Hand-over note, visit to the toy wholesaler

They want a battery toy robot for children of three and up. It travels about the floor with lights and sound, and when it bumps into something it finds its own way off and carries on. It goes to bazaars and toy shops, 60,000 a year.

**Look.** A friendly spaceman with a head broader than its feet, lit eyes and a lit chest. It stands at least 240 mm tall and weighs no more than 500 g with cells.

**Carton.** Their printed carton stays: 280 x 190 x 140 mm inside. The robot goes in upright, complete, arms down.

**Getting about.** Smooth indoor floors such as tile and laminate. It should travel at 0.1 to 0.25 m/s. Against a flat wall it must get away unaided within 3 seconds, then run straight again. It must not fall over when it swerves.

**Arms.** The child poses them by hand, at least 90 degrees forward and back from hanging, and they stay where they are put. The toy standard's pull test applies: 70 N on the wrist, outward, and nothing may come off.

**Power.** Ordinary AA cells giving 4.5 V, about 1.4 W while it moves and plays, and 4 hours on a set. A child must not reach the cells without a tool, and no fastener may come loose when the compartment is opened. One on/off control, which must not stick out of the body.

There is no remote control and nothing to set up: the parent fits the cells and switches it on.

# The design

**A wide head on a small footprint**

The carton and the look fix the proportions. I make the robot 270 mm tall, 187 mm over the hands and 110 mm deep. The base is 110 mm long, and the head measures about 173 mm over its ear domes. So the head overhangs the feet, and tipping is the first thing to design against. I budget 390 g with cells.

Real stepping legs lose here. The feet are centred 24 mm either side of the middle. To lift one, the mass centre, which I put at roughly 115 mm, must move over the other: a lean of about 12 degrees at every step, with that head on top. I make legs and feet one rigid housing and let the robot roll.

It stands on two small wheels under the toes, one of them driven, and two plain idlers in the heel, 36 mm either side of centre. That is narrow in front, so two skids stand 43 mm out and 1 mm off the floor. They touch after about 3 degrees of lean and widen the stance. A raised tile edge of more than 1 mm will catch them. Whether the floors have such edges is still to be asked of the wholesaler; if so, the skids and the turret's cover, which hangs 1.4 mm off the floor, must be raised and the stance worked out again.

The cells would help most in the base, but the central gearbox leaves about 37 mm on either side, too little for a 50 mm cell crosswise or for three side by side lengthwise. They would be split over both sides, under two doors. So they go crosswise in the back of the torso, under one door. The higher mass centre is the price.

**Getting off a wall without sensing it**

One option is two motors, bump switches and a controller. The other is a turret that swivels when its wheels are stopped. The second needs one motor and no wire below the gearbox, so I take it.

A vertical shaft comes down through the turret's hollow pivot and drives the wheel axle through a pair of equal mitre gears. On open floor the wheels roll. At a wall they stop, and the shaft carries the turret round until the wheels point somewhere free. Only one wheel is fast on the axle; with both fast, the tyres would have to slip whenever the turret turns.

The turret must still point ahead in normal running. Each newton of push turns it with 19.8 mN m: 10.8 from the driven wheel's offset and 9 from the shaft's torque at the 9 mm wheel radius. I allow 0.13 N for rolling, 3.4% of the 3.8 N weight, which makes 2.6 mN m. Against that, a torsion spring lies on the flat of a heart-shaped cam. It has five coils of 0.9 mm wire on a 7.5 mm mean diameter, at 56 N mm per radian. Wound up by 60 degrees it gives 59 N mm, or 2.3 N at 26 mm, and about 2 N once the legs' own bending is counted. At the flat's corner, 3.2 mm off the turret's axis, that makes at least 6.4 mN m, so the spring alone holds the turret up to 0.32 N of push.

Two margins are thin. I estimate 13 mN m to climb the cam, and tyre grip for 15. On the way back, greased friction leaves about 3 mN m to straighten the turret, against the 2.6 from rolling, or 3.0 if the toy comes out at 450 g. Pivot, collar and cam must therefore be greased. Dry, the toy will circle after a bump. At 450 g even grease leaves nothing over, so before release the cam's curve, the spring and the friction must be worked out anew until the turret straightens with some torque to spare. The model doesn't have that yet. A stiffer spring alone would eat up the grip margin at the wall.

**From 8,500 rpm to walking pace**

A 130-size motor turns 9,400 rpm free on 4.5 V and about 8,500 under load. Two spur stages of 10 to 36 teeth alone give 13 to 1, or 0.62 m/s on 18 mm wheels, far over the limit. An 8-tooth pinion on a 30-tooth crown gear adds 3.75 and turns the drive upright. The total is 48.6 to 1: 175 rpm at the wheel and 0.165 m/s.

Stalled behind cells and fuse, the motor gives 2.2 mN m; times 48.6 at 70% that is 75 mN m at the axle. At the 0.25 A that its fuse holds, I count on 24 mN m, or 2.7 N at the tyre. Tyre grip gives out long before that.

The gears are module 0.5 acetal, the mitre pair module 0.8. Plain greased holes on steel pins and shafts of 2 and 3 mm serve as bearings. With 24 mN m at the axle, the hardest worked is the axle's own, outside the driven wheel: about 5.6 N on 2 x 1.2 mm at 0.018 m/s. That is about 0.04 MPa m/s, and nylon or acetal on steel stands about 0.1 even dry. But the lower half of that bearing is in the ABS cover, a poor bearing plastic, so its wear must be tested and the cover moulded in nylon if it fails. Case and lid are acetal too, and the turret body is nylon. Its 8 mm collar bears the weight against the gearbox floor. The motor lies fore and aft, 35 mm above the floor, where its weight helps.

**Arms that take the pull**

The arms are posed by hand only, so nothing needs to drive them. Each has a peg trapped between the torso's front and rear shells. A snap-in peg could leave the way it came; this one can't come out while the screws hold.

The 70 N acts 53.5 mm below the peg's root, which makes 3.7 N m. The peg is 13 mm outside and 8.6 mm inside, with a section modulus of 174 mm³, so the nominal stress is 21 MPa. A 10 mm peg with the same 2.2 mm wall would see 42 MPa, the yield stress of this ABS, before any corner is counted. At the corner of the 13 mm peg I still expect 32 to 42 MPa, and nearly as much in the torso's seats. These are 3.5 mm thick and boxed in by ribs. That leaves no sure margin for a brief test, and none for a lasting load. A child also tugs more than once, and a broken peg is sharp, so peg and seats must be made stronger before release. The peg's diameter, the radius at its root and the thickness of the seats have to be worked out until both stay well below yield; the model doesn't have this yet.

An O-ring on a stub at the peg's end is squeezed 0.45 mm in a cradle of the rear shell and holds the pose. It has to resist about 8 mN m: a 20 g arm at 40 mm.

**Shells, windows and trim**

At 60,000 a year every plastic piece is injection moulded. Head, torso, arms and base are white ABS with 1.5 mm walls, split so that bosses and screw wells draw straight. Visor, chest window, domes, shoulder caps and hands are translucent blue polycarbonate. The two windows are smooth outside and carry small pyramids inside to scatter the lamps.

Neck and waist are oval tubes with a flange, caught by the shells above. Forked ribs pinch each flange by 0.05 mm a face, to keep the head from rattling. Moulding tolerance and creep can use up so small a pinch, so the forks must be adjusted on the first mouldings.

**Power and leads**

The bay is 58 x 45 x 15 mm. Cell, spring and contact pip take 56.7 mm of its length, and the two plates 1 mm. The door hooks in by two tabs and closes with one screw. Its 2.6 mm thread is driven once through a 2.1 mm hole in the door; then its 1.8 mm waist runs free there and the screw stays on the door.

The switch cuts everything. Its cap ends 0.5 mm below the back panel, and 0.3 mm below it when the cap's play is taken up. A cap 0.3 mm longer would then come flush and leave nothing for moulding tolerance. A small board carries a ready-made tune chip and the chest lamp; chip, fuses and resistors aren't drawn. The lamps flash by themselves. The motor has its own resettable fuse, which trips at 0.5 A, under the 0.6 A of a stall. Motor leads go up through the waist, speaker and eye leads through the neck. With the supply leads, they plug into the board by three sockets of different widths.

**Order of assembly**

The turret is built onto the gearbox case first, then gears, motor and lid go in from above. The gearbox and idlers drop into the floor pan, and the leg housing closes over them. The torso's rear shell and the back of the head follow, and the plugs go in while both are open. Arms, chest, crown and face close it. For service, 29 tapping screws open every shell and release the board and switch; the windows and leg strips are staked and stay on.

**Check against the brief**

- Carton: met, 270 x 187 x 110 mm; only 3 mm is spare across the hands, and play in the shoulders uses part of it.
- Height of 240 mm or more: met, 270 mm.
- Head broader than the feet: met, 173 mm over the ears against 135 mm over the ankles.
- Mass under 500 g: 390 g budgeted; the mouldings may bring it to 450 g. To be weighed.
- Speed: 0.165 m/s by calculation, to be tested on fresh and tired cells.
- Off a wall in 3 s: I estimate 1.3 s. To be tested, because the grip margin is thin.
- Straight again afterwards: missed. I expect a swerve at each start and, with the turret as drawn, an occasional run that stays crooked. Cam, spring and friction are still to be worked out, and then tested.
- Staying upright: to be tested. The high cells and broad head are the weak spot, so the tipping angle over wheels and skids must first be worked out from the weighed parts.
- Arm travel: met, 122.5 degrees each way, where the arm meets the head. Holding the pose: to be tested.
- 70 N pull: missed, with the root of the peg as drawn close to yield. A stronger peg and seats are still to be worked out, and then tested.
- 4.5 V and 1.4 W: three cells, and 0.3 A makes 1.35 W while rolling. More at a wall. To be measured.
- 4 hours: needs 1.2 Ah, which an alkaline AA should give. To be tested.
- Lights: met, with two eye lamps and a chest lamp. Sound: the speaker is in place; to be tested with the tune chip.
- Cells behind a tool, screw captive: met, one screw shuts the door, and its 2.6 mm thread can't drop through the 2.1 mm hole.
- Control inside the body: met as drawn, 0.3 mm below the panel even when the cap's play is taken up; to be measured on the first mouldings.

design.py (build123d, millimetres) builds the pieces and their assembly, and ends with product, the parts list, where each made piece names the folder of its shop programs. Its other words: bodies: what moves as one, the first standing still; joins: how the copies of a body hold; joints: a tree, each at 0 in the pose drawn; stops: copies that meet at the end of a range; couples: gears, screws, belts and cables; followers: pushed along until they touch; rolls: how it runs on the floor; cables: drawn only; order: each copy with the way it comes from, and how far; show: about six seconds of the product at work; along: threaded on before the wire is fixed; yearly: how many are made in a year; spec: the ratings, loads, sizes and flows of such a product; turn: leaves its place by turning; drives: what moves each axis. Part 1 of 3:

FILE: design.py
"""Robot 63: a bump-and-go toy robot with light and sound. Left and right are the robot's own."""
import functools
from math import acos, asin, atan2, copysign, cos, hypot, pi, radians, sin, sqrt, tan

from build123d import *


# Mouldings
WALL = 1.5
DRAFT = 1
PIN_DRAFT = 0.6  # on bosses, wells and ribs
GAP = 0.15  # round a piece that lies in an opening
RIB = 1.2
LIP_INSET, LIP_HEIGHT = 0.75, 1.2  # stepped lip of the seams
LINE_WIDTH, LINE_DEPTH = 0.7, 0.3  # panel lines
REACH = 120  # past the outside of any piece

# Tapping screws, 2.6 x 8, 2.6 x 10 and 2.2 x 6.5
SCREW_D, SCREW_L, LONG_SCREW_L, PILOT_D, CLEAR_D = 2.6, 8, 10, 2.1, 2.9
SMALL_SCREW_D, SMALL_SCREW_L, SMALL_PILOT_D, SMALL_CLEAR_D = 2.2, 6.5, 1.8, 2.4
BOSS_D, SMALL_BOSS_D, WELL_D, SMALL_WELL_D, WELL_WALL = 5.5, 4.4, 5.5, 4.7, 1.1
STAKE_D, STAKE_STUD_H, STAKE_HEAD_D, STAKE_HEAD_H = 2.5, 3.5, 4.6, 1  # heat stakes

# Domes at the ears and ankles
DOME_R, DOME_RISE = 18.8, 11.7
DOME_SKIRT, DOME_FLANGE_R, DOME_FLANGE_T = 1.8, 21.8, 1.3
DOME_SEAT_DEPTH = 5  # end wall, groove and rib

# Lenses
LENS_RIM, LENS_FLANGE_T, LENS_EAR_D = 2, 1.2, 6
PRISM_PITCH, PRISM_HEIGHT = 3.2, 0.6  # pyramids on the inner face, seen through the smooth outer one

# Head, about its centre
HEAD_Z = 215.5
HEAD_A, HEAD_R = 79, 48  # half axes of the oval
HEAD_LOW = -43.5
EAR_RING_X, EAR_X, EAR_R = 62, 74.6, 24
VISOR = [(0, 19.5), (30.3, 15.2), (40.8, 21), (50.4, 10.8), (47.2, -15.4), (0, -24.7)]  # one half
VISOR_STAKES = [(-52.5, -3, -31.3), (52.5, -3, -31.3), (0, 23.1, -37.2), (0, -28.3, -33.1)]  # x, z and the y of the ear's back
BROW = [(0, 24.7), (31.6, 23.2), (54, 36.5)]  # middle, end of the arc, end of the slant
CHIN_SIDE = [(24, -21), (30, -42)]
CHIN_ARCS = [(25.9, -28, -34.2), (27.2, -32.2, -38.1)]  # end x, end z, middle z
HEAD_SCREWS = [(-20, 29), (20, 29), (-42, -26), (42, -26)]
HEAD_JOIN_Y = -16  # where wells meet bosses
GRILLE_D, GRILLE_RINGS = 2.4, [(5, 6), (10, 12)]  # radius and count
SPEAKER_Y = 43
EYE_X, EYE_Z, EYE_Y = 27.3, -0.5, 8  # lamps
LAMP_D, LAMP_FLANGE_D, LAMP_H, LAMP_PITCH, LAMP_LEG = 5, 5.8, 8.6, 2.54, 5  # 5 mm LED
LAMP_SEAT = 1.5

# Crown
CROWN_EDGE = [(0, 38.8), (29.6, 33.8), (29.6, 39.6), (36.2, 39.6)]  # lower edge, one half
RIDGE_X, RIDGE_W, RIDGE_EDGE_R = 30.7, 9.8, 4.6
RIDGE = [(17.8, 30), (17.5, 45.3), (10, 47.6), (3.5, 48.4)]  # side view, one half
COLLAR_R, COLLAR_TOP = 17.3, 51.3
KNOB_R, KNOB_TOP = 12, 54.5
CROWN_TAB_W = 8

# Neck and waist: an oval tube with a flange, trapped in the shells above it
NECK_A, NECK_B, NECK_FLANGE, NECK_FLANGE_T, NECK_PLAY = 22, 13, 2.5, 2, 0.2
FORK_X, FORK_H, FORK_CRUSH = 13, 8.5, 0.05  # four forked ribs pinch each flange by this much on either face

# Torso, about the middle of the chest window
TORSO_Z = 131
TORSO_LOW, TORSO_HIGH = -50.5, HEAD_Z + HEAD_LOW - TORSO_Z
TORSO_ROWS = [(-53, 39, 21.5), (-48.5, 45.3, 27.5), (-43.5, 50.2, 31.8), (-36, 53.7, 35.2), (-24, 54.3, 37), (-10, 53.8, 37.5),
              (4, 52.4, 36.5), (17, 50.3, 34.3), (27, 47.3, 31), (34, 43, 27), (39, 37.8, 23.2), (43, 32, 20)]  # z, half width, half depth
TORSO_FULLNESS = 2.5
CHEST = [(0, 23.7), (31, 23.7), (43, 3), (34.5, -23.7), (0, -25.3)]  # one half
CHEST_STAKES = [(-13.5, 27.2, -25.6), (13.5, -28.5, -32.6), (13.5, 27.2, -25.6), (-13.5, -28.5, -32.6)]
COLLAR_LINE = [(20.5, 42), (20.5, 33.5)]  # panel line under the neck, one half
FLANK_LINE = [(41, -0.4), (52, -1.6)]  # from the window round the side
TORSO_SCREWS = [(-20, 34), (20, 34), (-41.5, -35), (41.5, -35)]
TORSO_JOIN_Y = -10

# Back of the torso
PANEL_W, PANEL_LOW, PANEL_HIGH, PANEL_Y = 69, -45.3, 29.5, 39.5
DOOR_W, DOOR_LOW, DOOR_HIGH = 63, -33.5, 25
DOOR_TAB_X, DOOR_TAB_W, DOOR_TAB_L = 16, 8, 2
DOOR_SCREW, DOOR_CUP_DEPTH = (16, -28), 2.4
DOOR_SCREW_L, DOOR_THREAD_L, DOOR_WAIST_D, DOOR_THREAD_PITCH = 12, 5, 1.8, 1.1  # captive screw
DOOR_RELIEF_D, DOOR_RELIEF_DEPTH = 3.6, 5.6  # room for its thread once it has left the boss
CELL_D, CELL_L, CELL_PITCH = 14.3, 50.3, 15  # AA, IEC LR6
BAY_L, BAY_H, BAY_DEPTH = 58, 45, 15
CONTACT_T, CONTACT_W, CONTACT_H, CONTACT_R, TANG_W, TANG_L = 0.5, 10, 12, 0.3, 3, 6
PIP_D, PIP_H, SPIGOT_D, SPIGOT_H = 2.4, 0.9, 3.95, 1  # the pip for a cell's plus, and the drawn spigot in a spring's end coil
RAIL_W, RAIL_LAP = 2.4, 1  # rails at both edges of each contact
SPRING_D, SPRING_WIRE, SPRING_FITTED, SPRING_FREE = 5, 0.5, 5.5, 8.5
SWITCH_Z, SWITCH_Y, SWITCH_TRAVEL, SWITCH_EARS = -39.7, 31.5, 3, 15  # panel slide switch, ears at 15 mm
SWITCH_PLATE, SWITCH_DEPTH, SWITCH_TAG_X, SWITCH_TAG_L = 0.5, 5, 3, 3
LEVER_W, LEVER_H, SWITCH_CAP_W, SWITCH_CAP_H = 3, 6, 5.6, 6.9
SWITCH_FLANGE, SWITCH_FLANGE_T, SWITCH_CAP_PLAY = (6.8, 8), 1, 0.2  # the cap is trapped behind the wall
BOARD_W, BOARD_H, BOARD_T, BOARD_Y = 44, 32, 1.6, 15
BOARD_SCREW, BOARD_PEG, BOARD_PEG_D = (-17.5, 0), (17.5, 0), 2.4
BOARD_PROP = (19, 13)  # a post behind each corner
WIRE_D, PIN_HOLE_D, LAMP_HOLE_D = 0.9, 0.75, 0.9  # 28 AWG
SOCKETS = {"supply": (-13, -11.5, 2), "motor": (12, -11.5, 3), "head": (0, 12.3, 6)}  # the middle of its pins, and their number
PLUG_PITCH, SOCKET_END, SOCKET_W, SOCKET_OFFSET, SOCKET_H, SOCKET_FLOOR, SOCKET_WALL = 2, 1.95, 4.5, -0.55, 6, 1.8, 0.5  # JST PH
SOCKET_PIN, SOCKET_TAIL, PLUG_TOP, PLUG_GRIP = 0.5, 3.4, 8, 0.04

# Shoulders
SHOULDER_X, SHOULDER_Z, SHOULDER_TILT = 49.5, 158, 15
SHOULDER_R, SHOULDER_SEAT, SHOULDER_BACK = 13.8, 7, 14
SHOULDER_NOTCH = 15  # from the axis down to where the seat runs out
SWING = 122.5  # each way, until the arm meets the head
SEAT_T, PEG_PLAY = 3.5, 0.2  # the torso's wall round the peg
SEAT_RIB_Z, SEAT_RIB_ENDS = 10, (17.5, 12.5)  # ribs above and below the peg's flange, and how far in they reach in the front shell
PEG_D, PEG_WALL, PEG_FLANGE_D, PEG_FLANGE_T = 13, 2.2, 19, 2.5
RING_D, RING_CORD, RING_GROOVE, RING_SQUEEZE = 6, 2, 2.6, 0.45  # O-ring 6 x 2 on a stub at the peg's end
PEG_RIBS = [(9, -6), (13, 6)]  # from the peg's root across the shoulder to these points
STUB_LIP_D, STUB_LIP_T = 7.6, 1.1
CAP_R, CAP_RISE, CAP_Y = 12.7, 8, -7.5
CAP_PEG_X, CAP_PEG_D = 7.5, 2
CAP_PILOT_D = 2.3  # polycarbonate takes a wider pilot than ABS

# Arms, about the shoulder: outward and up
UPPER_ARM = [(17.6, 9.5), (1.3, -14.3), (13, -35.7), (26, -29), (29.6, -17)]
UPPER_ARM_CREST, UPPER_ARM_DEPTH = (16.5, -20), 9.6
FOREARM = [(35.8, -14.3), (12.3, -34.3), (13, -42), (21.5, -58.4), (40.3, -52), (40.2, -37)]
FOREARM_CREST, FOREARM_DEPTH = (28, -42), 11.5
ARM_CORNER_R = 3.2
ARM_CROWN = [(0, 1), (0.3, 0.985), (0.58, 0.94), (0.8, 0.86), (0.94, 0.74), (1, 0.56)]  # share of the depth, scale of the outline
ARM_SCREWS = [(17.5, -17), (28.4, -46.4)]
ARM_SPIGOT = 0.8  # the bosses enter the rear half
ARM_RIBS = [((3, -13.3), (13.2, 0.5)), ((13, -34.6), (26.6, -23.8))]  # behind the creases
WRIST, WRIST_TURN = (31.4, -55.3), 18.8
WRIST_TAB_W, WRIST_TAB_T = 8.6, 4.4
PALM = [(25.2, -57.6), (25, -63.5), (29.3, -68.2), (35.8, -74.3), (27.6, -82.7), (30, -85.3), (41.8, -74.8), (40.3, -62), (36.5, -53.8)]
THUMB = [(25.3, -62), (21.5, -71.8), (24.8, -74.4), (30.5, -66.5)]
FINGERS = [(34.5, -71.3), (26.2, -81), (28.6, -84), (38.5, -74.5)]
HAND_BACK = [(33.5, -55.2), (37.7, -53.6), (42, -61), (44, -69), (39.4, -70.7)]
PALM_DEPTH, THUMB_DEPTH, FINGERS_DEPTH, HAND_BACK_DEPTH = 6.5, 4, 3.5, 4.8
KNUCKLE, KNUCKLE_D = (34.7, -65), 6
HAND_CORE = [(26.8, -60), (26.7, -62.8), (38, -73.6), (39.9, -72.6), (38.7, -62.4), (36, -56.9)]
FINGER_CORE = [(36.6, -71), (28.3, -80.8), (30.2, -82.9), (39.8, -74.3), (39.3, -71)]
THUMB_CORE = [(25.8, -64.8), (23.3, -71.2), (24.6, -72.2), (28.2, -67)]

# Base, about the floor under the seam
SOLE_X, TOE_Y, SOLE_LOW, SOLE_TOP, SOLE_CORNER_R = 52.5, -54, 10.5, 21.5, 10
FOOT_IN, FOOT_OUT, FOOT_Y, FOOT_TOP, FOOT_EDGE_R = 1.2, 47, -50, 64.3, 5
FOOT_BEVELS = [(10.5, -32), (37, 40)]  # the x where each leaves the instep, and its angle
RAMP_Y, RAMP_Z, RAMP_SLOPE = -21.1, 61.5, 36  # where the instep meets the shin
WEB_X, WEB_Y, WEB_FALL, WEB_EDGE_R = 18, -44.5, 4.2, 4
LEG = [(0, -15.4), (5.5, -16.8), (10.5, -16.8), (15.5, RAMP_Y), (28.5, RAMP_Y), (38.3, -14), (38.3, 13), (32, 19)]  # one half
DECK_Z = TORSO_Z + TORSO_LOW
DRUM_Y, DRUM_Z, DRUM_R, DRUM_X, DRUM_EDGE_R = 18, 39, 26, 56, 4
TUB_X, TUB_LOW, HEEL_Y, HEEL_R = 51, 8, 56, 8  # heel
TUB_Y = DRUM_Y - DRUM_R - 0.6
HEEL_TOP, HEEL_SLOPE = 52, 18  # over the idlers
BASE_SCREWS = [(-33, -31), (33, -31), (-20, 47.5), (20, 47.5)]
BASE_JOIN_Z = 37
SKID_X, SKID_Y, SKID_D, SKID_LOW = 43, 0, 7, 1
STRIP_X, STRIP_W, STRIP_T, STRIP_RIB_PITCH, STRIP_RIB_H = 22, 10.6, 1.5, 5.2, 0.7
STRIP_L, HOOK_T, HOOK_L = 18.9, 1.4, 2.5  # its top hooks over the shin's wall, under the torso
KNEE = [(-9.6, 0), (-4.9, -16), (10, -16.5), (10.8, 0)]  # on the instep, from the strip's foot
KNEE_RIB_PITCH = 2.9
KNEE_STAKES = [(0, -5), (3.5, -12)]

# Turret and wheels
TURRET_Y, TURRET_R, TURRET_LOW, TURRET_FLAT_R = -29, 19.3, 1.4, 14
TURRET_TOP, TURRET_SHOULDER, TURRET_DECK_R, TURRET_WALL = 20.2, 14, 12.9, 1.4
TURRET_SCREW_Y, PIVOT_D, THRUST_D = 11, 6, 8
SHAFT_D, RUN_D, PRESS_D = 2, 2.2, 1.94
JOURNAL_D, AXLE_COLLAR_T = 3, 1  # the shoulders that the gears are pressed against
WHEEL_R, WHEEL_W, WHEEL_X, TYRE_T, TYRE_BEAD, TYRE_STRETCH = 9, 3.6, 10.8, 1.6, 0.4, 0.2
WHEEL_HUB_W, WHEEL_WINDOW = 4.5, 16.4
AXLE_L, SHAFT_L, PIN_L, PIN_CHAMFER = 31, 25, 14, 0.2
IDLER_R, IDLER_W, IDLER_X, IDLER_Y, IDLER_AXLE_L = 11, 7, 36, 42, 97
IDLER_POST_W, IDLER_POST_SPAN = 5, 16.6

# Heart cam on the turret, and the torsion spring that lies on its flat, about the turret's axis
CAM_FLAT, CAM_CORNERS, CAM_CREST_R, CAM_H = 4.3, (3.2, -2.2), 12, 1.5  # the flat's x and the y of its ends; the crest lies opposite
COIL_WIRE, COIL_R, COIL_TURNS, COIL_PITCH, COIL_PRELOAD = 0.9, 3.75, 5, 1, 60  # preload in degrees
COIL_Y, LONG_LEG, SHORT_LEG, COIL_POST_D = 26, 33, 10, 6
LEG_SWING = 20  # room for the long leg, which the crest lifts by 18 degrees

# Gears
MODULE, MITRE_MODULE, PRESSURE_ANGLE, BACKLASH, SHIFT = 0.5, 0.8, 20, 0.04, 0.35
MOTOR_TEETH, CROWN_TEETH, PINION_TEETH, WHEEL_TEETH, MITRE_TEETH = 8, 30, 10, 36, 12
GEAR_CENTRES = MODULE * (PINION_TEETH + WHEEL_TEETH) / 2
GEAR_PLAY = 0.1  # in the bores of the spur train; with all of it taken up, the contact ratio is still 1.1
GEAR_FACE, PINION_FACE, GEAR_HUB_D = 2.4, 3.1, 4
CROWN_DISC_T, CROWN_IN_R, CROWN_OUT_R = 1.2, 7.4, 8.7
CROWN_TOOTH = [(0.58, 0.25), (0.86, 0.16)]  # half widths at root and tip, inside and outside
CROWN_HUB_H, OUTPUT_HUB_H = 2, 5.2
MITRE_NEAR, MITRE_FAR, MITRE_BACK = 3, 4.8, 5.4  # from the apex
MITRE_END = WHEEL_X - WHEEL_HUB_W / 2  # the drive wheel stops on it
MOTOR_PINION_AT, MOTOR_PINION_END, MOTOR_PINION_VENT = 2.4, 1, 1  # the motor's shaft stops on its end wall

# Gearbox, about the upright shaft at the floor
BOX_W, BOX_TAIL, BOX_LOW, BOX_WALL, LID_H = 24, 73, 22, 1.5, 4.6
OUTPUT_Z = BOX_LOW + 3.6
MIDDLE_Z = OUTPUT_Z - 0.3
CROWN_Z = MIDDLE_Z + PINION_FACE - 0.2
CROWN_PITCH_Z = CROWN_Z + PINION_FACE + CROWN_DISC_T + MODULE * 1.25
MOTOR_Z = CROWN_PITCH_Z + MODULE * (MOTOR_TEETH / 2 + SHIFT) + 0.05
MOTOR_Y = 2 * GEAR_CENTRES + 13
MOTOR_D, MOTOR_FLATS, MOTOR_L, MOTOR_CAP, MOTOR_TAGS, MOTOR_TAG_X = 20.1, 15.1, 25, 5, 3, 6.6  # size 130
MOTOR_NOSE_D, MOTOR_NOSE_H, MOTOR_SHAFT_L = 6.1, 1.6, 9
LID_SCREWS = [(-16, 14), (16, 14), (0, 77)]
BOX_EARS = [(-16.5, 36), (16.5, 36)]
LEAD_NOTCH_W, LEAD_NOTCH_H = 1.2, 1.8  # in the lid's rim, behind each of the motor's tags

# Speaker, 28 mm
SPEAKER_D, SPEAKER_H, SPEAKER_RIM, SPEAKER_TRAY, SPEAKER_FLOOR_D, SPEAKER_CUP_D = 28, 5, 2, 3.1, 22, 13.5
SPEAKER_TAG_X, SPEAKER_TAG_Y = 1.6, -8.9

BAY_Y = PANEL_Y - WALL - BAY_DEPTH
CELL_Y = BAY_Y + CELL_D / 2
DOOR_BOSS_Y = PANEL_Y - WALL - DOOR_CUP_DEPTH - DOOR_RELIEF_DEPTH
SLOT_Y = SWITCH_Y + SWITCH_FLANGE_T + 2 * SWITCH_CAP_PLAY
CONTACT_X = (CELL_L + SPRING_FITTED + PIP_H) / 2
PEG_END = SHOULDER_SEAT + SEAT_T + GAP + PEG_FLANGE_T  # from the middle of the shoulder
RING_AT = PEG_END + RING_GROOVE / 2
BRAKE_W = 2 * (SEAT_RIB_Z + RIB)
LEG_X, LEG_Z = CAM_FLAT + COIL_WIRE / 2, (TURRET_TOP + BOX_LOW) / 2  # the spring's long leg
COIL_H = COIL_TURNS * COIL_PITCH
COIL_X, COIL_LOW = LEG_X + COIL_R, LEG_Z - COIL_H
COIL_FOOT = COIL_LOW - COIL_WIRE / 2 - 0.1  # the end of its post
FRONT, REAR, LEFT, RIGHT = -1, 1, 1, -1
UP, DOWN, AHEAD, BEHIND = (0, 0, 1), (0, 0, -1), (0, -1, 0), (0, 1, 0)
ON_BASE = (Align.CENTER, Align.CENTER, Align.MIN)
ADD, CUT, CLIP = Mode.ADD, Mode.SUBTRACT, Mode.INTERSECT


# ---------------------------------------------------------------- shared features

def slope(degrees):
    return tan(radians(degrees))


def both_halves(half):
    """A symmetric outline from its half at +x."""
    return half + [(-x, y) for x, y in reversed(half) if x]


def block(x0, x1, y0, y1, z0, z1):
    return Solid.make_box(abs(x1 - x0), abs(y1 - y0), abs(z1 - z0), Plane((min(x0, x1), min(y0, y1), min(z0, z1))))


def post(at, way, length, d, draft=PIN_DRAFT):
    """A round post or hole of diameter d at its start, which widens by its draft."""
    if not draft:
        return Solid.make_cylinder(d / 2, length, Plane(at, z_dir=way))
    return Solid.make_cone(d / 2, d / 2 + length * slope(draft), length, Plane(at, z_dir=way))


def rib(at, way, length, wide, thick, across=(1, 0, 0), draft=PIN_DRAFT):
    """A rib or slot, wide x thick at its start, which thickens by its draft."""
    plane, more = Plane(at, x_dir=across, z_dir=way), 2 * length * slope(draft)
    with BuildPart() as web:
        for height, grown in ((0, 0), (length, more)):
            with BuildSketch(plane.offset(height)):
                Rectangle(wide + grown, thick + grown)
        loft(ruled=True)
    return web.part


def cross(at, way, length, wide):
    """Two ribs that cross."""
    return [rib(at, way, length, *sides) for sides in ((wide, RIB), (RIB, wide))]


def layer(low, high):
    """All between two heights, with both faces drafted away from the seam at y = 0."""
    deep = HEAD_R + 3
    lean = deep * slope(DRAFT)
    with BuildPart() as slab:
        with BuildSketch(Plane.YZ):
            Polygon((0, low), (deep, low + lean), (deep, high - lean), (0, high), (-deep, high - lean), (-deep, low + lean), align=None)
        extrude(amount=REACH, both=True)
    return slab.part


def half_space(side):
    return block(-REACH, REACH, 0, side * REACH, -REACH, REACH)


def rounded_outline(points, radius, grow=0):
    with BuildSketch() as outline:
        Polygon(*points, align=None)
        fillet(outline.vertices(), radius)
        if grow:
            offset(amount=grow)
    return outline.sketch


def rounded_prism(profile, x0, x1, level, radius, inset, bevels=()):
    """A side view (y, z) drawn from x0 to x1, drafted about the height `level`, with all edges rounded."""
    lean = lambda z: (z - level) * slope(DRAFT)
    with BuildSketch() as core:
        Polygon(*profile, align=None)
        offset(amount=-radius, kind=Kind.INTERSECTION)
    corners = [(x, v.X, v.Y) for v in core.sketch.vertices() for x in (x0 + radius + lean(v.Y), x1 - radius - lean(v.Y))]
    with BuildPart() as body:
        ConvexPolyhedron(corners, align=Align.NONE)
        for plane in bevels:
            split(bisect_by=plane.offset(-radius), keep=Keep.BOTTOM)
        offset(amount=radius - inset, kind=Kind.ARC)
    return body.part


def forward(outline, start=1):
    """An outline of the front view, drawn toward the viewer."""
    with BuildPart() as prism:
        with BuildSketch(Plane.XZ.offset(start)):
            add(outline)
        extrude(amount=REACH / 2)
    return prism.part


def clipped(shapes, form):
    """Bosses and ribs, ended inside the wall that they stand on."""
    with BuildPart() as features:
        add(shapes)
        add(form, mode=CLIP)
    return features.part


def less(shapes, form):
    with BuildPart() as rest:
        add(shapes)
        add(form, mode=CUT)
    return rest.part


def seam_step(form, inset, height):
    """The seam's outline at an inset, drawn into the front shell."""
    faces = [face for face in form(inset).faces().filter_by(Plane.XZ) if abs(face.center().Y) < 0.01]
    return [Solid.extrude(face, (0, -height, 0)) for face in faces]


def half_shell(form, side):
    """One half of a hollow body: the front has a rebate, the rear a lip that enters it."""
    half = functools.partial(form, side)
    with BuildPart() as shell:
        add(half(0))
        add(half(WALL), mode=CUT)
        if side == FRONT:
            add(seam_step(half, LIP_INSET - 0.05, LIP_HEIGHT + 0.2), mode=CUT)
        else:
            add(less(seam_step(half, LIP_INSET + 0.05, LIP_HEIGHT), seam_step(half, WALL - 0.05, LIP_HEIGHT + 1)))
    return shell.part


def well_tubes(spots, way):
    return [post(at, way, REACH / 2, WELL_D + 2 * WELL_WALL) for at in spots]


def well_holes(spots, way):
    """Room for a screw's head and driver, and the hole in the well's floor."""
    heads = [post(Vector(at) + Vector(way) * WALL, way, REACH / 2, WELL_D) for at in spots]
    return heads + [post(at, way, 2 * WALL, CLEAR_D, 0) for at in spots]


def bosses(spots, way):
    return [post(at, way, REACH / 2, BOSS_D) for at in spots]


def pilot(at, way, depth, d=PILOT_D):
    return post(at, way, depth, d, -PIN_DRAFT)


def pilots(spots, way, form):
    """Pilot holes, cored down to the wall."""
    depths = [min((hit - Vector(at)).dot(Vector(way)) for hit, _ in form.find_intersection_points(Axis(at, way))
                  if (hit - Vector(at)).dot(Vector(way)) > 1) for at in spots]
    return [pilot(at, way, depth - WALL - 0.3) for at, depth in zip(spots, depths)]


def stake(at, way, staked):
    """The end of a heat stake: its head."""
    if staked:
        return post(at, way, STAKE_HEAD_H, STAKE_HEAD_D, 0)
    return post(at, way, STAKE_STUD_H, STAKE_D, -PIN_DRAFT)


def lens_stakes(stakes, form, staked):
    with BuildPart() as studs:
        add(clipped([post((x, y, z), AHEAD, 20, STAKE_D, 0) for x, z, y in stakes], form))
        add([stake((x, y, z), BEHIND, staked) for x, z, y in stakes])
    return studs.part


def dome_seats(end):
    """Bore and groove for a dome's flange at each end of a barrel about X."""
    bore, root, lean = DOME_R + GAP, DOME_FLANGE_R + 0.5, 0.25
    near, far = end - DOME_SKIRT + 0.1, end - DOME_SKIRT - DOME_FLANGE_T - 0.1
    with BuildPart() as seats:
        with BuildSketch():
            Polygon((end + 2, 0), (end + 2, bore), (near + lean, bore), (near, root), (far, root), (far - lean, bore), (end - 8, bore), (end - 8, 0), align=None)
            mirror(about=Plane.YZ)
        revolve(axis=Axis.X)
    return seats.part


def oval(low, high, grow=0, narrowing=0):
    with BuildPart() as tube:
        with BuildSketch(Plane.XY.offset(low)):
            Ellipse(NECK_A + grow, NECK_B + grow)
        if narrowing:
            with BuildSketch(Plane.XY.offset(high)):
                Ellipse(NECK_A + grow - narrowing, NECK_B + grow - narrowing)
            loft(ruled=True)
        else:
            extrude(amount=high - low)
    return tube.part


def neck(deck):
    """The flanged oval that the shells above close round."""
    under = deck + WALL + NECK_PLAY
    with BuildPart() as spigot:
        add(oval(deck, under + NECK_FLANGE_T + 1, NECK_FLANGE))
        add(layer(under, under + NECK_FLANGE_T), mode=CLIP)
        add(oval(deck - 0.5, under + NECK_FLANGE_T / 2))
    return spigot.part


def neck_forks(deck, side, form):
    """Two ribs on a shell's floor. The shell's screws draw their tapered jaws onto the flange, so that it can't rock."""
    mouth = (NECK_B + 0.5) * sqrt(1 - (FORK_X / (NECK_A + 0.5)) ** 2)
    root = (NECK_B + NECK_FLANGE) * sqrt(1 - (FORK_X / (NECK_A + NECK_FLANGE)) ** 2) + 0.5
    middle = deck + WALL + NECK_PLAY + NECK_FLANGE_T / 2
    jaw = [(y, NECK_FLANGE_T / 2 - FORK_CRUSH - y * slope(DRAFT) + lead) for y, lead in ((mouth - 0.1, 0.25), (mouth + 0.4, 0), (root, 0))]
    with BuildPart() as forks:
        add([rib((hand * FORK_X, side * mouth, deck + FORK_H / 2), (0, side, 0), 30, RIB, FORK_H) for hand in (LEFT, RIGHT)])
        add(form, mode=CLIP)
        with BuildSketch(Plane.YZ):
            Polygon(*[(side * y, middle + z) for y, z in jaw], *[(side * y, middle - z) for y, z in jaw[::-1]], align=None)
        extrude(amount=NECK_A, both=True, mode=CUT)
    return forks.part


# ---------------------------------------------------------------- domes and lenses

def make_dome():
    flange = -DOME_SKIRT - DOME_FLANGE_T
    with BuildPart() as dome:
        with BuildSketch(Plane.XZ):
            with BuildLine():
                ball = (DOME_R ** 2 + DOME_RISE ** 2) / (2 * DOME_RISE)
                inner = DOME_R - WALL
                low = DOME_RISE - ball + sqrt((ball - WALL) ** 2 - (inner - 0.2) ** 2)
                RadiusArc((0, DOME_RISE), (DOME_R, 0), ball)
                Polyline((DOME_R, 0), (DOME_R, -DOME_SKIRT), (DOME_FLANGE_R, -DOME_SKIRT), (DOME_FLANGE_R, flange), (inner, flange), (inner - 0.2, low))
                RadiusArc((0, DOME_RISE - WALL), (inner - 0.2, low), ball - WALL)
                Line((0, DOME_RISE), (0, DOME_RISE - WALL))
            make_face()
        revolve(axis=Axis.Z)
    return dome.part


def prism_field(skin, outline):
    """The room behind a lens: its front is a field of pyramids that stand on the skin."""
    box = outline.bounding_box()
    columns, rows = 2 * int(box.max.X / PRISM_PITCH) + 2, int(box.size.Y / PRISM_PITCH) + 1
    surface = skin.faces().sort_by(SortBy.AREA)[-1]

    def corner(i, k):
        x, z = (i - columns / 2) * PRISM_PITCH, box.center().Y + (k - rows / 2) * PRISM_PITCH
        return Vector(x, min([hit.Y for hit, _ in surface.find_intersection_points(Axis((x, 0, z), AHEAD))] + [-5]), z)

    grid = [[corner(i, k) for k in range(rows + 1)] for i in range(columns + 1)]
    facets = []
    for i in range(columns):
        for k in range(rows):
            cell = [grid[i][k], grid[i + 1][k], grid[i + 1][k + 1], grid[i][k + 1]]
            apex = sum(cell, Vector()) / 4 + Vector(0, PRISM_HEIGHT, 0)
            facets += [[cell[n - 1], cell[n], apex] for n in range(4)]
    rims = [grid[0], [column[-1] for column in grid], grid[-1][::-1], [column[0] for column in grid[::-1]]]
    flat = lambda point: Vector(point.X, 0, point.Z)
    facets += [rim + [flat(rim[-1]), flat(rim[0])] for rim in rims] + [[flat(rim[0]) for rim in rims]]
    field = Solid(Shell([Face(Wire.make_polygon(facet)) for facet in facets])).fix()
    return clipped(field, forward(outline))


def lens(skin, outline, stakes):
    """A pane flush in its window, with a flange and four staking ears behind the wall."""
    ears = [post((x, y, z), AHEAD, 20, LENS_EAR_D, DRAFT) for x, z, y in stakes]
    with BuildPart() as pane:
        add(forward(outline(-GAP)))
        add(skin(-0.1), mode=CLIP)
        add(skin(WALL + LENS_FLANGE_T / 2), mode=CUT)
    with BuildPart() as window:
        add(forward(outline(LENS_RIM)))
        add(skin(WALL + LENS_FLANGE_T), mode=CUT)
        add(ears)
        add(skin(WALL + 0.03), mode=CLIP)
        add(pane.part)
        add([post((x, 0, z), AHEAD, REACH, STAKE_D + 0.2, 0) for x, z, _ in stakes], mode=CUT)
        add(prism_field(skin(WALL - 0.1), outline(-WALL)), mode=CUT, clean=False)
    return window.part


def window_outline(half, arched, grow):
    """A window from its half; the edge across the middle at the top (0) or bottom (-1) is an arc."""
    half = half[::-1] if arched else half
    corners = both_halves(half)[1:]
    with BuildSketch() as outline:
        with BuildLine():
            Polyline(*corners)
            ThreePointArc(corners[-1], half[0], corners[0])
        make_face()
        if grow:
            offset(amount=grow, kind=Kind.INTERSECTION if grow < 0 else Kind.ARC)
    return outline.sketch


def visor_outline(grow=0):
    return window_outline(VISOR, 0, grow)


def chest_outline(grow=0):
    return window_outline(CHEST[1:], -1, grow)


def make_visor():
    return lens(functools.partial(head_skin, FRONT), visor_outline, VISOR_STAKES)


def make_chest_window():
    return lens(functools.partial(torso_skin, FRONT), chest_outline, CHEST_STAKES)


# ---------------------------------------------------------------- head

def head_profile(inset):
    a, r = HEAD_A - inset, HEAD_R - inset
    ring = (EAR_RING_X, r * sqrt(1 - (EAR_RING_X / a) ** 2))
    end = EAR_X - (DOME_SEAT_DEPTH if inset >= WALL else inset)
    rim = EAR_R - 1.1 * inset + (EAR_X - end) * 0.45
    with BuildSketch() as profile:
        Ellipse(a, r)
        Rectangle(2 * EAR_RING_X, HEAD_R + 1, align=(Align.CENTER, Align.MIN), mode=CLIP)
        with BuildSketch(mode=Mode.PRIVATE) as ear:
            Polygon((EAR_RING_X, 0), (end, 0), (end, DOME_R), (end - 0.5, rim), ring, align=None)
            fillet(ear.vertices().sort_by_distance((end, rim, 0))[0], max(1.6 - inset, 0.5))
        add(ear.sketch)
        add(ear.sketch.mirror(Plane.YZ))
    return profile.sketch


@functools.cache
def head_skin(side, inset):
    with BuildPart() as skin:
        with BuildSketch(Plane.XZ):
            add(head_profile(inset))
        revolve(axis=Axis((0, 0, 0), (-side, 0, 0)), revolution_arc=180)
    return skin.part


@functools.cache
def head_form(side, inset):
    return clipped(head_skin(side, inset), layer(HEAD_LOW + inset, REACH))


def crown_opening(grow=0):
    """The opening in the top of the head; it narrows away from the seam."""
    middle, corner, step, end = CROWN_EDGE
    with BuildSketch() as outline:
        with BuildLine():
            Polyline(*both_halves([corner, step, end, (end[0], 70)]))
            ThreePointArc((-corner[0], corner[1]), middle, corner)
        make_face()
        fillet(outline.vertices().group_by(Axis.Y)[0], 4)
        if grow:
            offset(amount=grow, kind=Kind.INTERSECTION)
    with BuildPart() as opening:
        with BuildSketch(Plane.XZ):
            add(outline.sketch)
        extrude(amount=40, both=True, taper=PIN_DRAFT)
    return opening.part


def panel_lines():
    middle, bend, end = BROW
    with BuildSketch() as lines:
        for x, z, low in [(*bend, middle[1]), *CHIN_ARCS]:
            SlotArc(Edge.make_three_point_arc((-x, z), (0, low), (x, z)), LINE_WIDTH)
        for hand in (LEFT, RIGHT):
            for (x0, z0), (x1, z1) in ((bend, end), CHIN_SIDE):
                SlotCenterPoint((hand * (x0 + x1) / 2, (z0 + z1) / 2), (hand * (x0 - (x1 - x0) / 100), z0), LINE_WIDTH)
    return less(forward(lines.sketch, 3), head_skin(FRONT, LINE_DEPTH))


def head_joins():
    """Where each screw's well and boss end; the upper two hold the crown's tabs between them."""
    wells = [(x, HEAD_JOIN_Y, z) for x, z in HEAD_SCREWS]
    return wells, [(x, y - WALL * (z > 0), z) for x, y, z in wells]


def head_shell(side):
    ring = HEAD_R * sqrt(1 - (EAR_RING_X / HEAD_A) ** 2)
    with BuildPart() as shell:
        add(half_shell(head_form, side))
        add([dome_seats(EAR_X), crown_opening(), oval(HEAD_LOW - 1, HEAD_LOW + 4, GAP)], mode=CUT)
        with Locations(*[Plane.YZ.offset(hand * EAR_RING_X) for hand in (LEFT, RIGHT)]):
            Torus(ring + 0.2, LINE_DEPTH + 0.2, mode=CUT)  # line round each ear
        add(neck_forks(HEAD_LOW, side, head_form(side, WALL / 2)))
    return shell.part


def make_head_front(staked=True):
    spots = head_joins()[1]
    with BuildPart() as head:
        add(head_shell(FRONT))
        add(panel_lines(), mode=CUT)
        add(forward(visor_outline()), mode=CUT)
        add(clipped(bosses(spots, AHEAD), head_form(FRONT, WALL / 2)))
        add(pilots(spots, AHEAD, head_form(FRONT, 0)), mode=CUT)
        add(lens_stakes(VISOR_STAKES, head_form(FRONT, WALL / 2), staked))
    return head.part


def make_head_rear():
    spots = head_joins()[0]
    eyes = [(hand * EYE_X, EYE_Y, EYE_Z) for hand in (LEFT, RIGHT)]
    with BuildPart() as head:
        add(head_shell(REAR))
        towers = well_tubes(spots, BEHIND) + [post(at, BEHIND, REACH / 2, LAMP_FLANGE_D + 2 * RIB) for at in eyes]
        towers.append(post((0, SPEAKER_Y - 2.5, 0), BEHIND, 10, SPEAKER_D + 2 * WALL))
        add(less(towers, less(half_space(REAR), head_form(REAR, WALL / 2))))
        add(well_holes(spots, BEHIND), mode=CUT)
        # speaker seat and grille
        add(post((0, SPEAKER_Y, 0), AHEAD, 3, SPEAKER_D + 0.2, DRAFT), mode=CUT)
        add(clipped(post((0, HEAD_R, 0), AHEAD, 6, SPEAKER_D - 2 * SPEAKER_RIM, DRAFT), head_skin(REAR, WALL - 0.1)), mode=CUT)
        with BuildSketch(Plane.XZ.offset(-SPEAKER_Y)):
            Circle(GRILLE_D / 2)
            for radius, count in GRILLE_RINGS:
                with PolarLocations(radius, count, 90):
                    Circle(GRILLE_D / 2)
        extrude(amount=-10, mode=CUT)
        # lamp seats, slit for the leads
        for x, y, z in eyes:
            add(post((x, y, z), BEHIND, LAMP_SEAT, LAMP_FLANGE_D + 0.1, 0), mode=CUT)
            add(post((x, y, z), BEHIND, 33.5, LAMP_D, -PIN_DRAFT), mode=CUT)
            add(rib((x, y + 14, z - 4), AHEAD, 15, 2.4, 5), mode=CUT)
    return head.part


def ridge(x, inset):
    return rounded_prism(both_halves(RIDGE), x - RIDGE_W / 2, x + RIDGE_W / 2, RIDGE[1][1], RIDGE_EDGE_R, inset)


def crown_form(inset):
    """The top of the head with its two ridges, the collar and the knob."""
    collar, knob, foot = COLLAR_R - inset, KNOB_R - inset, HEAD_R - 8
    with BuildPart() as form:
        with BuildSketch(Plane.XZ):
            Ellipse(HEAD_A - inset, HEAD_R - inset)
            Rectangle(2 * RIDGE_X + 20, HEAD_R + 1, align=(Align.CENTER, Align.MAX), mode=CLIP)
        revolve(axis=Axis.X)
        add([ridge(hand * RIDGE_X, inset) for hand in (LEFT, RIGHT)])
        with BuildSketch(Plane.XZ) as steps:
            Polygon((0, foot), (collar + 0.4, foot), (collar, COLLAR_TOP - inset), (knob + 0.1, COLLAR_TOP - inset), (knob, KNOB_TOP - inset), (0, KNOB_TOP - inset), align=None)
            fillet(steps.vertices().sort_by_distance((collar, COLLAR_TOP - inset, 0))[0], 4.5 - inset)
            fillet(steps.vertices().sort_by_distance((knob, KNOB_TOP - inset, 0))[0], 0.6)
        revolve(axis=Axis.Z)
    return form.part


def crown_holes():
    return [(x, HEAD_JOIN_Y - WALL / 2, z) for x, z in HEAD_SCREWS if z > 0]


def make_crown():
    with BuildPart() as crown:
        add(crown_form(0))
        add(crown_form(WALL), mode=CUT)
        add(crown_opening(-GAP), mode=CLIP)
        tabs = [rib((x, y, z - CROWN_TAB_W / 2), UP, 25, CROWN_TAB_W, WALL - 0.1) for x, y, z in crown_holes()]
        add(clipped(tabs, crown_form(WALL / 2)))
        add([post((x, y - WALL, z), BEHIND, 2 * WALL, CLEAR_D, 0) for x, y, z in crown_holes()], mode=CUT)
    return crown.part


# ---------------------------------------------------------------- torso

def torso_section(z, wide, deep, side):
    """Half of a full oval, drafted from the seam and carried a little past it."""
    lean, power = slope(1.5), 2 / TORSO_FULLNESS
    quarter = [(wide + 2 * lean, -2)]
    for degrees in (3, 9, 18, 30, 45, 60, 73, 83):
        y = deep * sin(radians(degrees)) ** power
        quarter.append(((wide - lean * y) * cos(radians(degrees)) ** power, y))
    points = [Vector(x, side * y, z) for x, y in quarter + [(0, deep)] + [(-x, y) for x, y in reversed(quarter)]]
    runs = [0]
    for a, b in zip(points, points[1:]):
        runs.append(runs[-1] + hypot((b.X - a.X) / wide, 0.7 * (b.Y - a.Y) / deep))
    return points, runs


@functools.cache
def torso_skin(side, inset):
    sections, steps = [], torso_section(*TORSO_ROWS[5], side)[1]
    for k, (z, *sizes) in enumerate(TORSO_ROWS):
        below, above = TORSO_ROWS[max(k - 1, 0)], TORSO_ROWS[min(k + 1, len(TORSO_ROWS) - 1)]
        wide, deep = (size - inset * hypot(1, (above[n] - below[n]) / (above[0] - below[0])) for n, size in enumerate(sizes, 1))
        points = torso_section(z, wide, deep, side)[0]
        sections.append(Wire([Edge.make_spline(points, parameters=steps), Edge.make_line(points[-1], points[0])]))
    return clipped(Solid.make_loft(sections), half_space(side))


def at_shoulders(shape):
    """A feature drawn about the shoulder's axis (X, outward), at both shoulders of the torso."""
    left = Location((SHOULDER_X, 0, SHOULDER_Z - TORSO_Z), (0, -SHOULDER_TILT, 0)) * shape
    return [left, left.mirror(Plane.YZ)]


def shoulder_notch(side, inset):
    """The arm's flat seat, which is thicker than the wall."""
    deep = SEAT_T if inset >= WALL else inset
    seat, low = -SHOULDER_SEAT - deep, deep - SHOULDER_NOTCH - 1.4 * inset
    with BuildPart() as notch:
        with BuildSketch(Plane.XZ):
            Polygon((seat, 25), (seat, low), (seat + 20, low - 20), (seat + 20, 25), align=None)
        extrude(amount=40, dir=(-slope(DRAFT), side, 0))
    return at_shoulders(notch.part)


def shoulder_bores():
    """Both edges are chamfered, clear of the peg's corners."""
    r, outer, inner = (PEG_D + PEG_PLAY) / 2, -SHOULDER_SEAT, -SHOULDER_SEAT - SEAT_T
    with BuildPart() as hole:
        with BuildSketch():
            Polygon((outer + 0.3, 0), (outer + 0.3, r + 0.8), (outer - 0.5, r), (inner + 0.4, r), (inner - 0.5, r + 0.9), (inner - 0.5, 0), align=None)
        revolve(axis=Axis.X)
    return at_shoulders(hole.part)


def shoulder_brakes():
    """A rib in the rear shell with a flared cradle, into which the friction ring is pressed squarely."""
    r = RING_D / 2 + RING_CORD - RING_SQUEEZE
    with BuildPart() as brake:
        add(rib((-RING_AT, 0, 0), BEHIND, PANEL_Y, WALL, BRAKE_W))
        with BuildSketch(Plane.YZ):
            Circle(r)
            Polygon((-0.1, r + 0.8), (2.5, r - 0.8), (2.5, 0.8 - r), (-0.1, -r - 0.8), align=None)
        extrude(amount=-2 * RING_AT, mode=CUT)
    return clipped(at_shoulders(brake.part), torso_form(REAR, WALL / 2))


def seat_ribs(side):
    """Two ribs box in each seat: in the rear shell with the brake, in the front with a wall that leans clear of the window."""
    start, way = side * (LIP_HEIGHT + 0.2), (0, side, 0)
    ends = SEAT_RIB_ENDS if side == FRONT else (RING_AT, RING_AT)
    upper, lower = (Vector(-x, start, z) for x, z in zip(ends, (SEAT_RIB_Z, -SEAT_RIB_Z)))
    with BuildPart() as ribs:
        add([rib((end.X / 2, start, end.Z), way, PANEL_Y, -end.X, RIB) for end in (upper, lower)])
        if side == FRONT:
            add(rib((upper + lower) / 2, way, PANEL_Y, BRAKE_W, RIB, upper - lower))
        add(post((0, 0, 0), (-1, 0, 0), 2 * RING_AT, PEG_FLANGE_D + 1, 0), mode=CUT)
    return clipped(at_shoulders(ribs.part), torso_form(side, WALL / 2))


def back_panel(inset):
    with BuildPart() as panel:
        with BuildSketch(Plane.XZ.offset(inset - PANEL_Y)):
            with Locations((0, (PANEL_LOW + PANEL_HIGH) / 2)):
                RectangleRounded(PANEL_W - 2 * inset, PANEL_HIGH - PANEL_LOW - 2 * inset, 6 - inset)
        extrude(amount=PANEL_Y - 8 - inset, taper=-3)
        fillet(panel.faces().sort_by(Axis.Y)[-1].edges(), 2.2 - inset)
    return panel.part


def door_outline(grow=0):
    with BuildSketch() as outline:
        with Locations((0, (DOOR_LOW + DOOR_HIGH) / 2)):
            RectangleRounded(DOOR_W + 2 * grow, DOOR_HIGH - DOOR_LOW + 2 * grow, 3.5 + grow)
    return outline.sketch


def back_hollows(inset):
    """Door recess, cell bay, and the pockets of the door's screw and of the switch."""
    x, z = DOOR_SCREW
    with BuildPart() as hollows:
        with BuildSketch(Plane.XZ.offset(WALL + inset - PANEL_Y)):
            add(door_outline(inset))
        extrude(amount=-5)
        add(rib((0, BAY_Y - inset, 0), BEHIND, 20, BAY_L + 2 * inset, BAY_H + 2 * inset, draft=DRAFT))
        add(post((x, PANEL_Y - WALL - DOOR_CUP_DEPTH - inset, z), BEHIND, 6, WELL_D + 2 * WELL_WALL + 0.4 + 2 * inset, DRAFT))
        add(rib((0, SLOT_Y + WALL - inset, SWITCH_Z), BEHIND, 9, SWITCH_CAP_W + SWITCH_TRAVEL + 1.6 + 2 * inset, SWITCH_CAP_W + 1 + 2 * inset, draft=DRAFT))
    return hollows.part


@functools.cache
def torso_form(side, inset):
    with BuildPart() as form:
        add(torso_skin(side, inset))
        if side == REAR:
            add(back_panel(inset))
            add(back_hollows(inset), mode=CUT)
        add(shoulder_notch(side, inset), mode=CUT)
        add(layer(TORSO_LOW + inset, TORSO_HIGH - inset), mode=CLIP)
    return form.part


def torso_shell(side):
    with BuildPart() as shell:
        add(half_shell(torso_form, side))
        add(clipped(neck(TORSO_HIGH), half_space(side)))
        add([oval(TORSO_HIGH - 3, TORSO_HIGH + 5, -WALL), oval(TORSO_LOW - 1, TORSO_LOW + 3, GAP), *shoulder_bores()], mode=CUT)
        add(neck_forks(TORSO_LOW, side, torso_form(side, WALL / 2)))
        add(seat_ribs(side))
    return shell.part


def torso_lines():
    collar = [COLLAR_LINE, [COLLAR_LINE[1], (-1, COLLAR_LINE[1][1])]]
    with BuildSketch() as lines:
        for (x0, z0), (x1, z1) in (*collar, FLANK_LINE):
            SlotCenterPoint(((x0 + x1) / 2, (z0 + z1) / 2), (x0, z0), LINE_WIDTH)
        mirror(about=Plane.YZ)
    return less(forward(lines.sketch, 3), torso_skin(FRONT, LINE_DEPTH))


def torso_joins():
    return [(x, TORSO_JOIN_Y, z) for x, z in TORSO_SCREWS]


def make_torso_front(staked=True):
    with BuildPart() as torso:
        add(torso_shell(FRONT))
        add(torso_lines(), mode=CUT)
        add(forward(chest_outline()), mode=CUT)
        add(clipped(bosses(torso_joins(), AHEAD), torso_form(FRONT, WALL / 2)))
        add(pilots(torso_joins(), AHEAD, torso_form(FRONT, 0)), mode=CUT)
        add(lens_stakes(CHEST_STAKES, torso_form(FRONT, WALL / 2), staked))
    return torso.part


def contact_places():
    """The end of the bay and the height of each contact: plus, bridge, bridge, minus."""
    return [(LEFT, CELL_PITCH), (RIGHT, CELL_PITCH / 2), (LEFT, -CELL_PITCH / 2), (RIGHT, -CELL_PITCH)]


def contact_rails():
    """Each contact slides down the bay's end between two rails, which lap its edges."""
    with BuildPart() as rails:
        for hand, z in contact_places():
            wide = CONTACT_W + (CELL_PITCH if abs(z) < CELL_PITCH else 0)
            edges = [z + way * (wide / 2 + RAIL_W / 2 - RAIL_LAP) for way in (-1, 1)]
            add([rib((hand * CONTACT_X, BAY_Y + CONTACT_H, edge), AHEAD, CONTACT_H + WALL / 2, 2 * WALL - 0.2, RAIL_W) for edge in edges])
            add(rib((hand * (BAY_L / 2 - 0.35), BAY_Y, z), BEHIND, CONTACT_H + 1, 2 * (BAY_L / 2 - CONTACT_X) - 0.5, wide + 0.2), mode=CUT)
    return rails.part


def door_tab_pockets(low, high):
    return [block(x - DOOR_TAB_W / 2 - 0.3, x + DOOR_TAB_W / 2 + 0.3, PANEL_Y - WALL - 2.6, PANEL_Y - WALL + 0.05, low, high) for x in (-DOOR_TAB_X, DOOR_TAB_X)]

def make_torso_rear():
    floor, mouth = BAY_Y - WALL / 2, Vector(DOOR_SCREW[0], DOOR_BOSS_Y, DOOR_SCREW[1])
    with BuildPart() as torso:
        add(torso_shell(REAR))
        add(less(well_tubes(torso_joins(), BEHIND), less(half_space(REAR), torso_form(REAR, WALL / 2))))
        add(well_holes(torso_joins(), BEHIND), mode=CUT)
        add(shoulder_brakes())
        # bay: ribs between the cells, rails and slots for the contacts, the door's boss and tab pockets
        add(contact_rails())
        add([rib((0, BAY_Y + 3.5, z), AHEAD, 4, 36, RIB) for z in (-CELL_PITCH / 2, CELL_PITCH / 2)])
        add([rib((hand * (CONTACT_X + CONTACT_T / 2), BAY_Y, z), AHEAD, 3, CONTACT_T + 0.16, TANG_W + 0.2, draft=0) for hand, z in contact_places()], mode=CUT)
        add(post(mouth - Vector(0, DOOR_THREAD_L + 1, 0), BEHIND, DOOR_THREAD_L + 1 + DOOR_RELIEF_DEPTH - WALL / 2, DOOR_RELIEF_D + 2 * WELL_WALL))
        add([pilot(mouth, AHEAD, SCREW_L), post(mouth, BEHIND, DOOR_RELIEF_DEPTH + 1, DOOR_RELIEF_D)], mode=CUT)
        add(door_tab_pockets(DOOR_HIGH - 3.2, DOOR_HIGH + DOOR_TAB_L + 0.4), mode=CUT)
        # switch: bosses and the cap's slot
        for x in (-SWITCH_EARS / 2, SWITCH_EARS / 2):
            add(post((x, SWITCH_Y, SWITCH_Z), BEHIND, PANEL_Y - SWITCH_Y - WALL / 2, SMALL_BOSS_D))
            add(pilot((x, SWITCH_Y, SWITCH_Z), BEHIND, SMALL_SCREW_L + 0.1, SMALL_PILOT_D), mode=CUT)
        add(rib((0, SLOT_Y, SWITCH_Z), BEHIND, 2 * WALL, SWITCH_CAP_W + SWITCH_TRAVEL + 1, SWITCH_CAP_W + 0.4, draft=0), mode=CUT)
        # board: a boss, a post with a peg, and props that bear the push of the plugs
        add([post((hand * BOARD_PROP[0], BOARD_Y, way * BOARD_PROP[1]), BEHIND, floor - BOARD_Y, BOARD_PEG_D) for hand in (LEFT, RIGHT) for way in (-1, 1)])
        add([post((x, BOARD_Y, z), BEHIND, floor - BOARD_Y, d) for (x, z), d in ((BOARD_SCREW, SMALL_BOSS_D), (BOARD_PEG, BOARD_PEG_D + RIB))])
        add(pilot((BOARD_SCREW[0], BOARD_Y, BOARD_SCREW[1]), BEHIND, SMALL_SCREW_L - 0.3, SMALL_PILOT_D), mode=CUT)
        add(post((BOARD_PEG[0], BOARD_Y, BOARD_PEG[1]), AHEAD, 2.6, BOARD_PEG_D - 0.15, -DRAFT))
    return torso.part


def make_battery_door():
    """Its inner face lies on y = 0."""
    x, z = DOOR_SCREW
    with BuildPart() as door:
        with BuildSketch(Plane.XZ):
            add(door_outline(-0.25))
        extrude(amount=-WALL)
        chamfer(door.faces().sort_by(Axis.Y)[-1].edges(), 0.4)
        add([block(at - DOOR_TAB_W / 2, at + DOOR_TAB_W / 2, -1.3, 0, DOOR_HIGH - 2.2, DOOR_HIGH + DOOR_TAB_L) for at in (-DOOR_TAB_X, DOOR_TAB_X)])
        add(post((x, -DOOR_CUP_DEPTH, z), BEHIND, DOOR_CUP_DEPTH + 0.5, WELL_D + 2 * WELL_WALL, DRAFT))
        # The screw's thread is driven once through a pilot-sized hole; then its waist runs free there, and it can't be pulled out.
        add([post((x, WALL - DOOR_CUP_DEPTH, z), BEHIND, 2 * WALL, WELL_D), post((x, -DOOR_CUP_DEPTH, z), BEHIND, 2 * WALL, PILOT_D, 0)], mode=CUT)
        add([rib((0, -0.5, at), BEHIND, 1, 36, RIB) for at in (-CELL_PITCH, 0, CELL_PITCH)])  # hold the cells down
        add(rib((-x, WALL - 0.6, DOOR_LOW + 3), BEHIND, 1, 10, 2, draft=10), mode=CUT)  # nail grip
    return door.part


def contact_outline(wide):
    """Corners of a contact plate, with its tang at -y."""
    return both_halves([(TANG_W / 2 - 0.5, -TANG_L), (TANG_W / 2, 1.5 - TANG_L), (TANG_W / 2, 0), (wide / 2, 0), (wide / 2, CONTACT_H)])


CONTACTS = {"end": ([0], []), "spring": ([], [0]), "bridge": ([-CELL_PITCH / 2], [CELL_PITCH / 2]), "lower bridge": ([CELL_PITCH / 2], [-CELL_PITCH / 2])}


def contact_width(pips, spigots):
    return CONTACT_W + CELL_PITCH * (len(pips + spigots) - 1)


def contact(pips, spigots, folded=True):
    """A plate with a pip for each plus and a spigot for each spring, at these x. Once fitted, its tang is folded over behind the bay's floor."""
    wide = contact_width(pips, spigots)
    fold, allowance = Axis((0, -WALL, 0), (1, 0, 0)), pi / 4 * CONTACT_T
    with BuildPart() as plate:
        with BuildSketch():
            add(rounded_outline(contact_outline(wide), CONTACT_R))
        extrude(amount=CONTACT_T)
        for x in pips:
            for z, mode in ((0, ADD), (CONTACT_T, CUT)):
                add(post((x, CELL_D / 2, z - PIP_H), UP, PIP_H, PIP_D, 45), mode=mode)
        for x in spigots:
            add(post((x, CELL_D / 2, 0), DOWN, SPIGOT_H, SPIGOT_D, 0))
            add(post((x, CELL_D / 2, CONTACT_T), DOWN, SPIGOT_H + CONTACT_T, SPIGOT_D - CONTACT_T, 0), mode=CUT)
        if folded:
            tip = less(plate.part.translate((0, allowance, 0)), block(-wide, wide, -WALL, REACH, -2, 1))
            add(block(-wide, wide, -WALL, -REACH, -1, 1), mode=CUT)
            revolve(plate.faces().sort_by(Axis.Y)[0], fold, 90)
            add(tip.rotate(fold, 90))
    return plate.part


def make_end_contact():
    return contact(*CONTACTS["end"])


def make_spring_contact():
    return contact(*CONTACTS["spring"])


def make_bridge_contact():
    return contact(*CONTACTS["bridge"])


def make_lower_bridge_contact():
    return contact(*CONTACTS["lower bridge"])


def make_cell_spring():
    with BuildPart() as spring:
        Cylinder(SPRING_D / 2, SPRING_FITTED, align=ON_BASE)
        Cylinder(SPRING_D / 2 - SPRING_WIRE, SPRING_FITTED, align=ON_BASE, mode=CUT)
    return spring.part


def make_switch_cap():
    with BuildPart() as cap:
        Box(*SWITCH_FLANGE, SWITCH_FLANGE_T, align=ON_BASE)
        with BuildSketch():
            RectangleRounded(SWITCH_CAP_W, SWITCH_CAP_W, 0.8)
        extrude(amount=SWITCH_CAP_H, taper=PIN_DRAFT)
        add(rib((0, 0, LEVER_H), DOWN, LEVER_H, LEVER_W + 0.1, LEVER_W + 0.1), mode=CUT)
        add([rib((x, 0, SWITCH_CAP_H + 0.4), DOWN, 0.5, 0.7, 3.6, draft=20) for x in (-1.6, 0, 1.6)])
    return cap.part


def socket_pins(name):
    """The holes of a socket on the board, from pin 1."""
    x, y, count = SOCKETS[name]
    return [(x + PLUG_PITCH * (k - (count - 1) / 2), y) for k in range(count)]


def make_board():
    with BuildPart() as board:
        with BuildSketch():
            Rectangle(BOARD_W, BOARD_H)
            with Locations(BOARD_SCREW, BOARD_PEG):
                Circle(BOARD_PEG_D / 2, mode=CUT)
            with Locations(*[pin for name in SOCKETS for pin in socket_pins(name)]):
                Circle(PIN_HOLE_D / 2, mode=CUT)
            with GridLocations(LAMP_PITCH, 0, 2, 1):
                Circle(LAMP_HOLE_D / 2, mode=CUT)
        extrude(amount=BOARD_T)
    return board.part


# ---------------------------------------------------------------- arms

def pillow(corners, crest, depth, side, inset):
    """Half of an arm's segment: its outline at the seam, shrinking toward the crest."""
    outline = rounded_outline(corners, ARM_CORNER_R, -inset).face()
    with BuildPart() as segment:
        for share, size in ARM_CROWN:
            with BuildSketch(Plane.XZ.offset(-side * share * (depth - inset))):
                add(outline.scale(size, about=(*crest, 0)))
        loft()
    return segment.part


ARM_AXIS = Rotation(0, -SHOULDER_TILT, 0)


@functools.cache
def arm_form(side, inset):
    r, flat = SHOULDER_R - inset, SHOULDER_SEAT - 0.05 - inset
    with BuildPart() as form:
        with BuildSketch():
            if side == FRONT:
                Polygon((0, 0), (-r, 0), (0.7 - r, CAP_Y + inset), (0, CAP_Y + inset), align=None)
            else:
                with BuildLine():
                    SagittaArc((-r, 0), (0, SHOULDER_BACK - inset), 0.27 * r)
                    Polyline((-r, 0), (0, 0), (0, SHOULDER_BACK - inset))
                make_face()
        revolve(axis=Axis.Y)
        add(pillow(UPPER_ARM, UPPER_ARM_CREST, UPPER_ARM_DEPTH, side, inset))
        add(pillow(FOREARM, FOREARM_CREST, FOREARM_DEPTH, side, inset))
        if side == FRONT:
            add(post((0, CAP_Y + inset, 0), AHEAD, 5, 2 * (CAP_R + GAP + inset), 10), mode=CUT)
        add(ARM_AXIS * Solid.extrude(Face(Wire.make_polygon([(-flat, 0, -20), (-flat, 0, 20), (-20, 0, 20), (-20, 0, -20)])), (20 * slope(DRAFT), side * 20, 0)), mode=CUT)
    return form.part


def arm_peg(side):
    """Half of the shoulder's peg: journal, flange with a lead-in, and the stub that carries the friction ring."""
    r, flange, stub, lip = PEG_D / 2, PEG_FLANGE_D / 2, RING_D / 2, STUB_LIP_D / 2
    flat, face, groove = 0.05 - SHOULDER_SEAT, PEG_FLANGE_T - PEG_END, -PEG_END - RING_GROOVE
    with BuildPart() as peg:
        with BuildSketch(Plane.XZ):
            Polygon((flat + 0.5, 0), (flat + 0.5, r + 0.4), (flat + 0.1, r + 0.4), (flat - 0.3, r), (face + 0.4, r), (face, r + 0.4), (face - 0.06, flange - 0.7),
                    (face - 0.5, flange), (0.15 - PEG_END, flange), (-PEG_END, stub), (groove, stub), (groove - 0.05, lip), (groove - 0.5, lip),
                    (groove - STUB_LIP_T, stub - 0.2), (groove - STUB_LIP_T - 0.1, 0), align=None)
        revolve(axis=Axis((0, 0, 0), (-side, 0, 0)), revolution_arc=180)
    return ARM_AXIS * peg.part


def wrist_frame():
    """Origin in the middle of the wrist, Z up the forearm."""
    return Location((WRIST[0], 0, WRIST[1]), (0, -WRIST_TURN, 0))


def wrist_notch():
    return wrist_frame() * block(-WRIST_TAB_W / 2 - GAP, WRIST_TAB_W / 2 + GAP, -WRIST_TAB_T - GAP, 0, -1, 3)


def peg_core():
    """The hollow of the peg, which opens into the shoulder."""
    r, end, start = PEG_D / 2 - PEG_WALL, PEG_FLANGE_T - PEG_END, WALL + 0.4 - SHOULDER_SEAT
    with BuildPart() as core:
        with BuildSketch(Plane.XZ):
            Polygon((start, 0), (start - 0.1, r), (end + 0.6, r), (end + 0.1, r - 0.5), (end, 0), align=None)
        revolve(axis=Axis.X)
    return ARM_AXIS * core.part
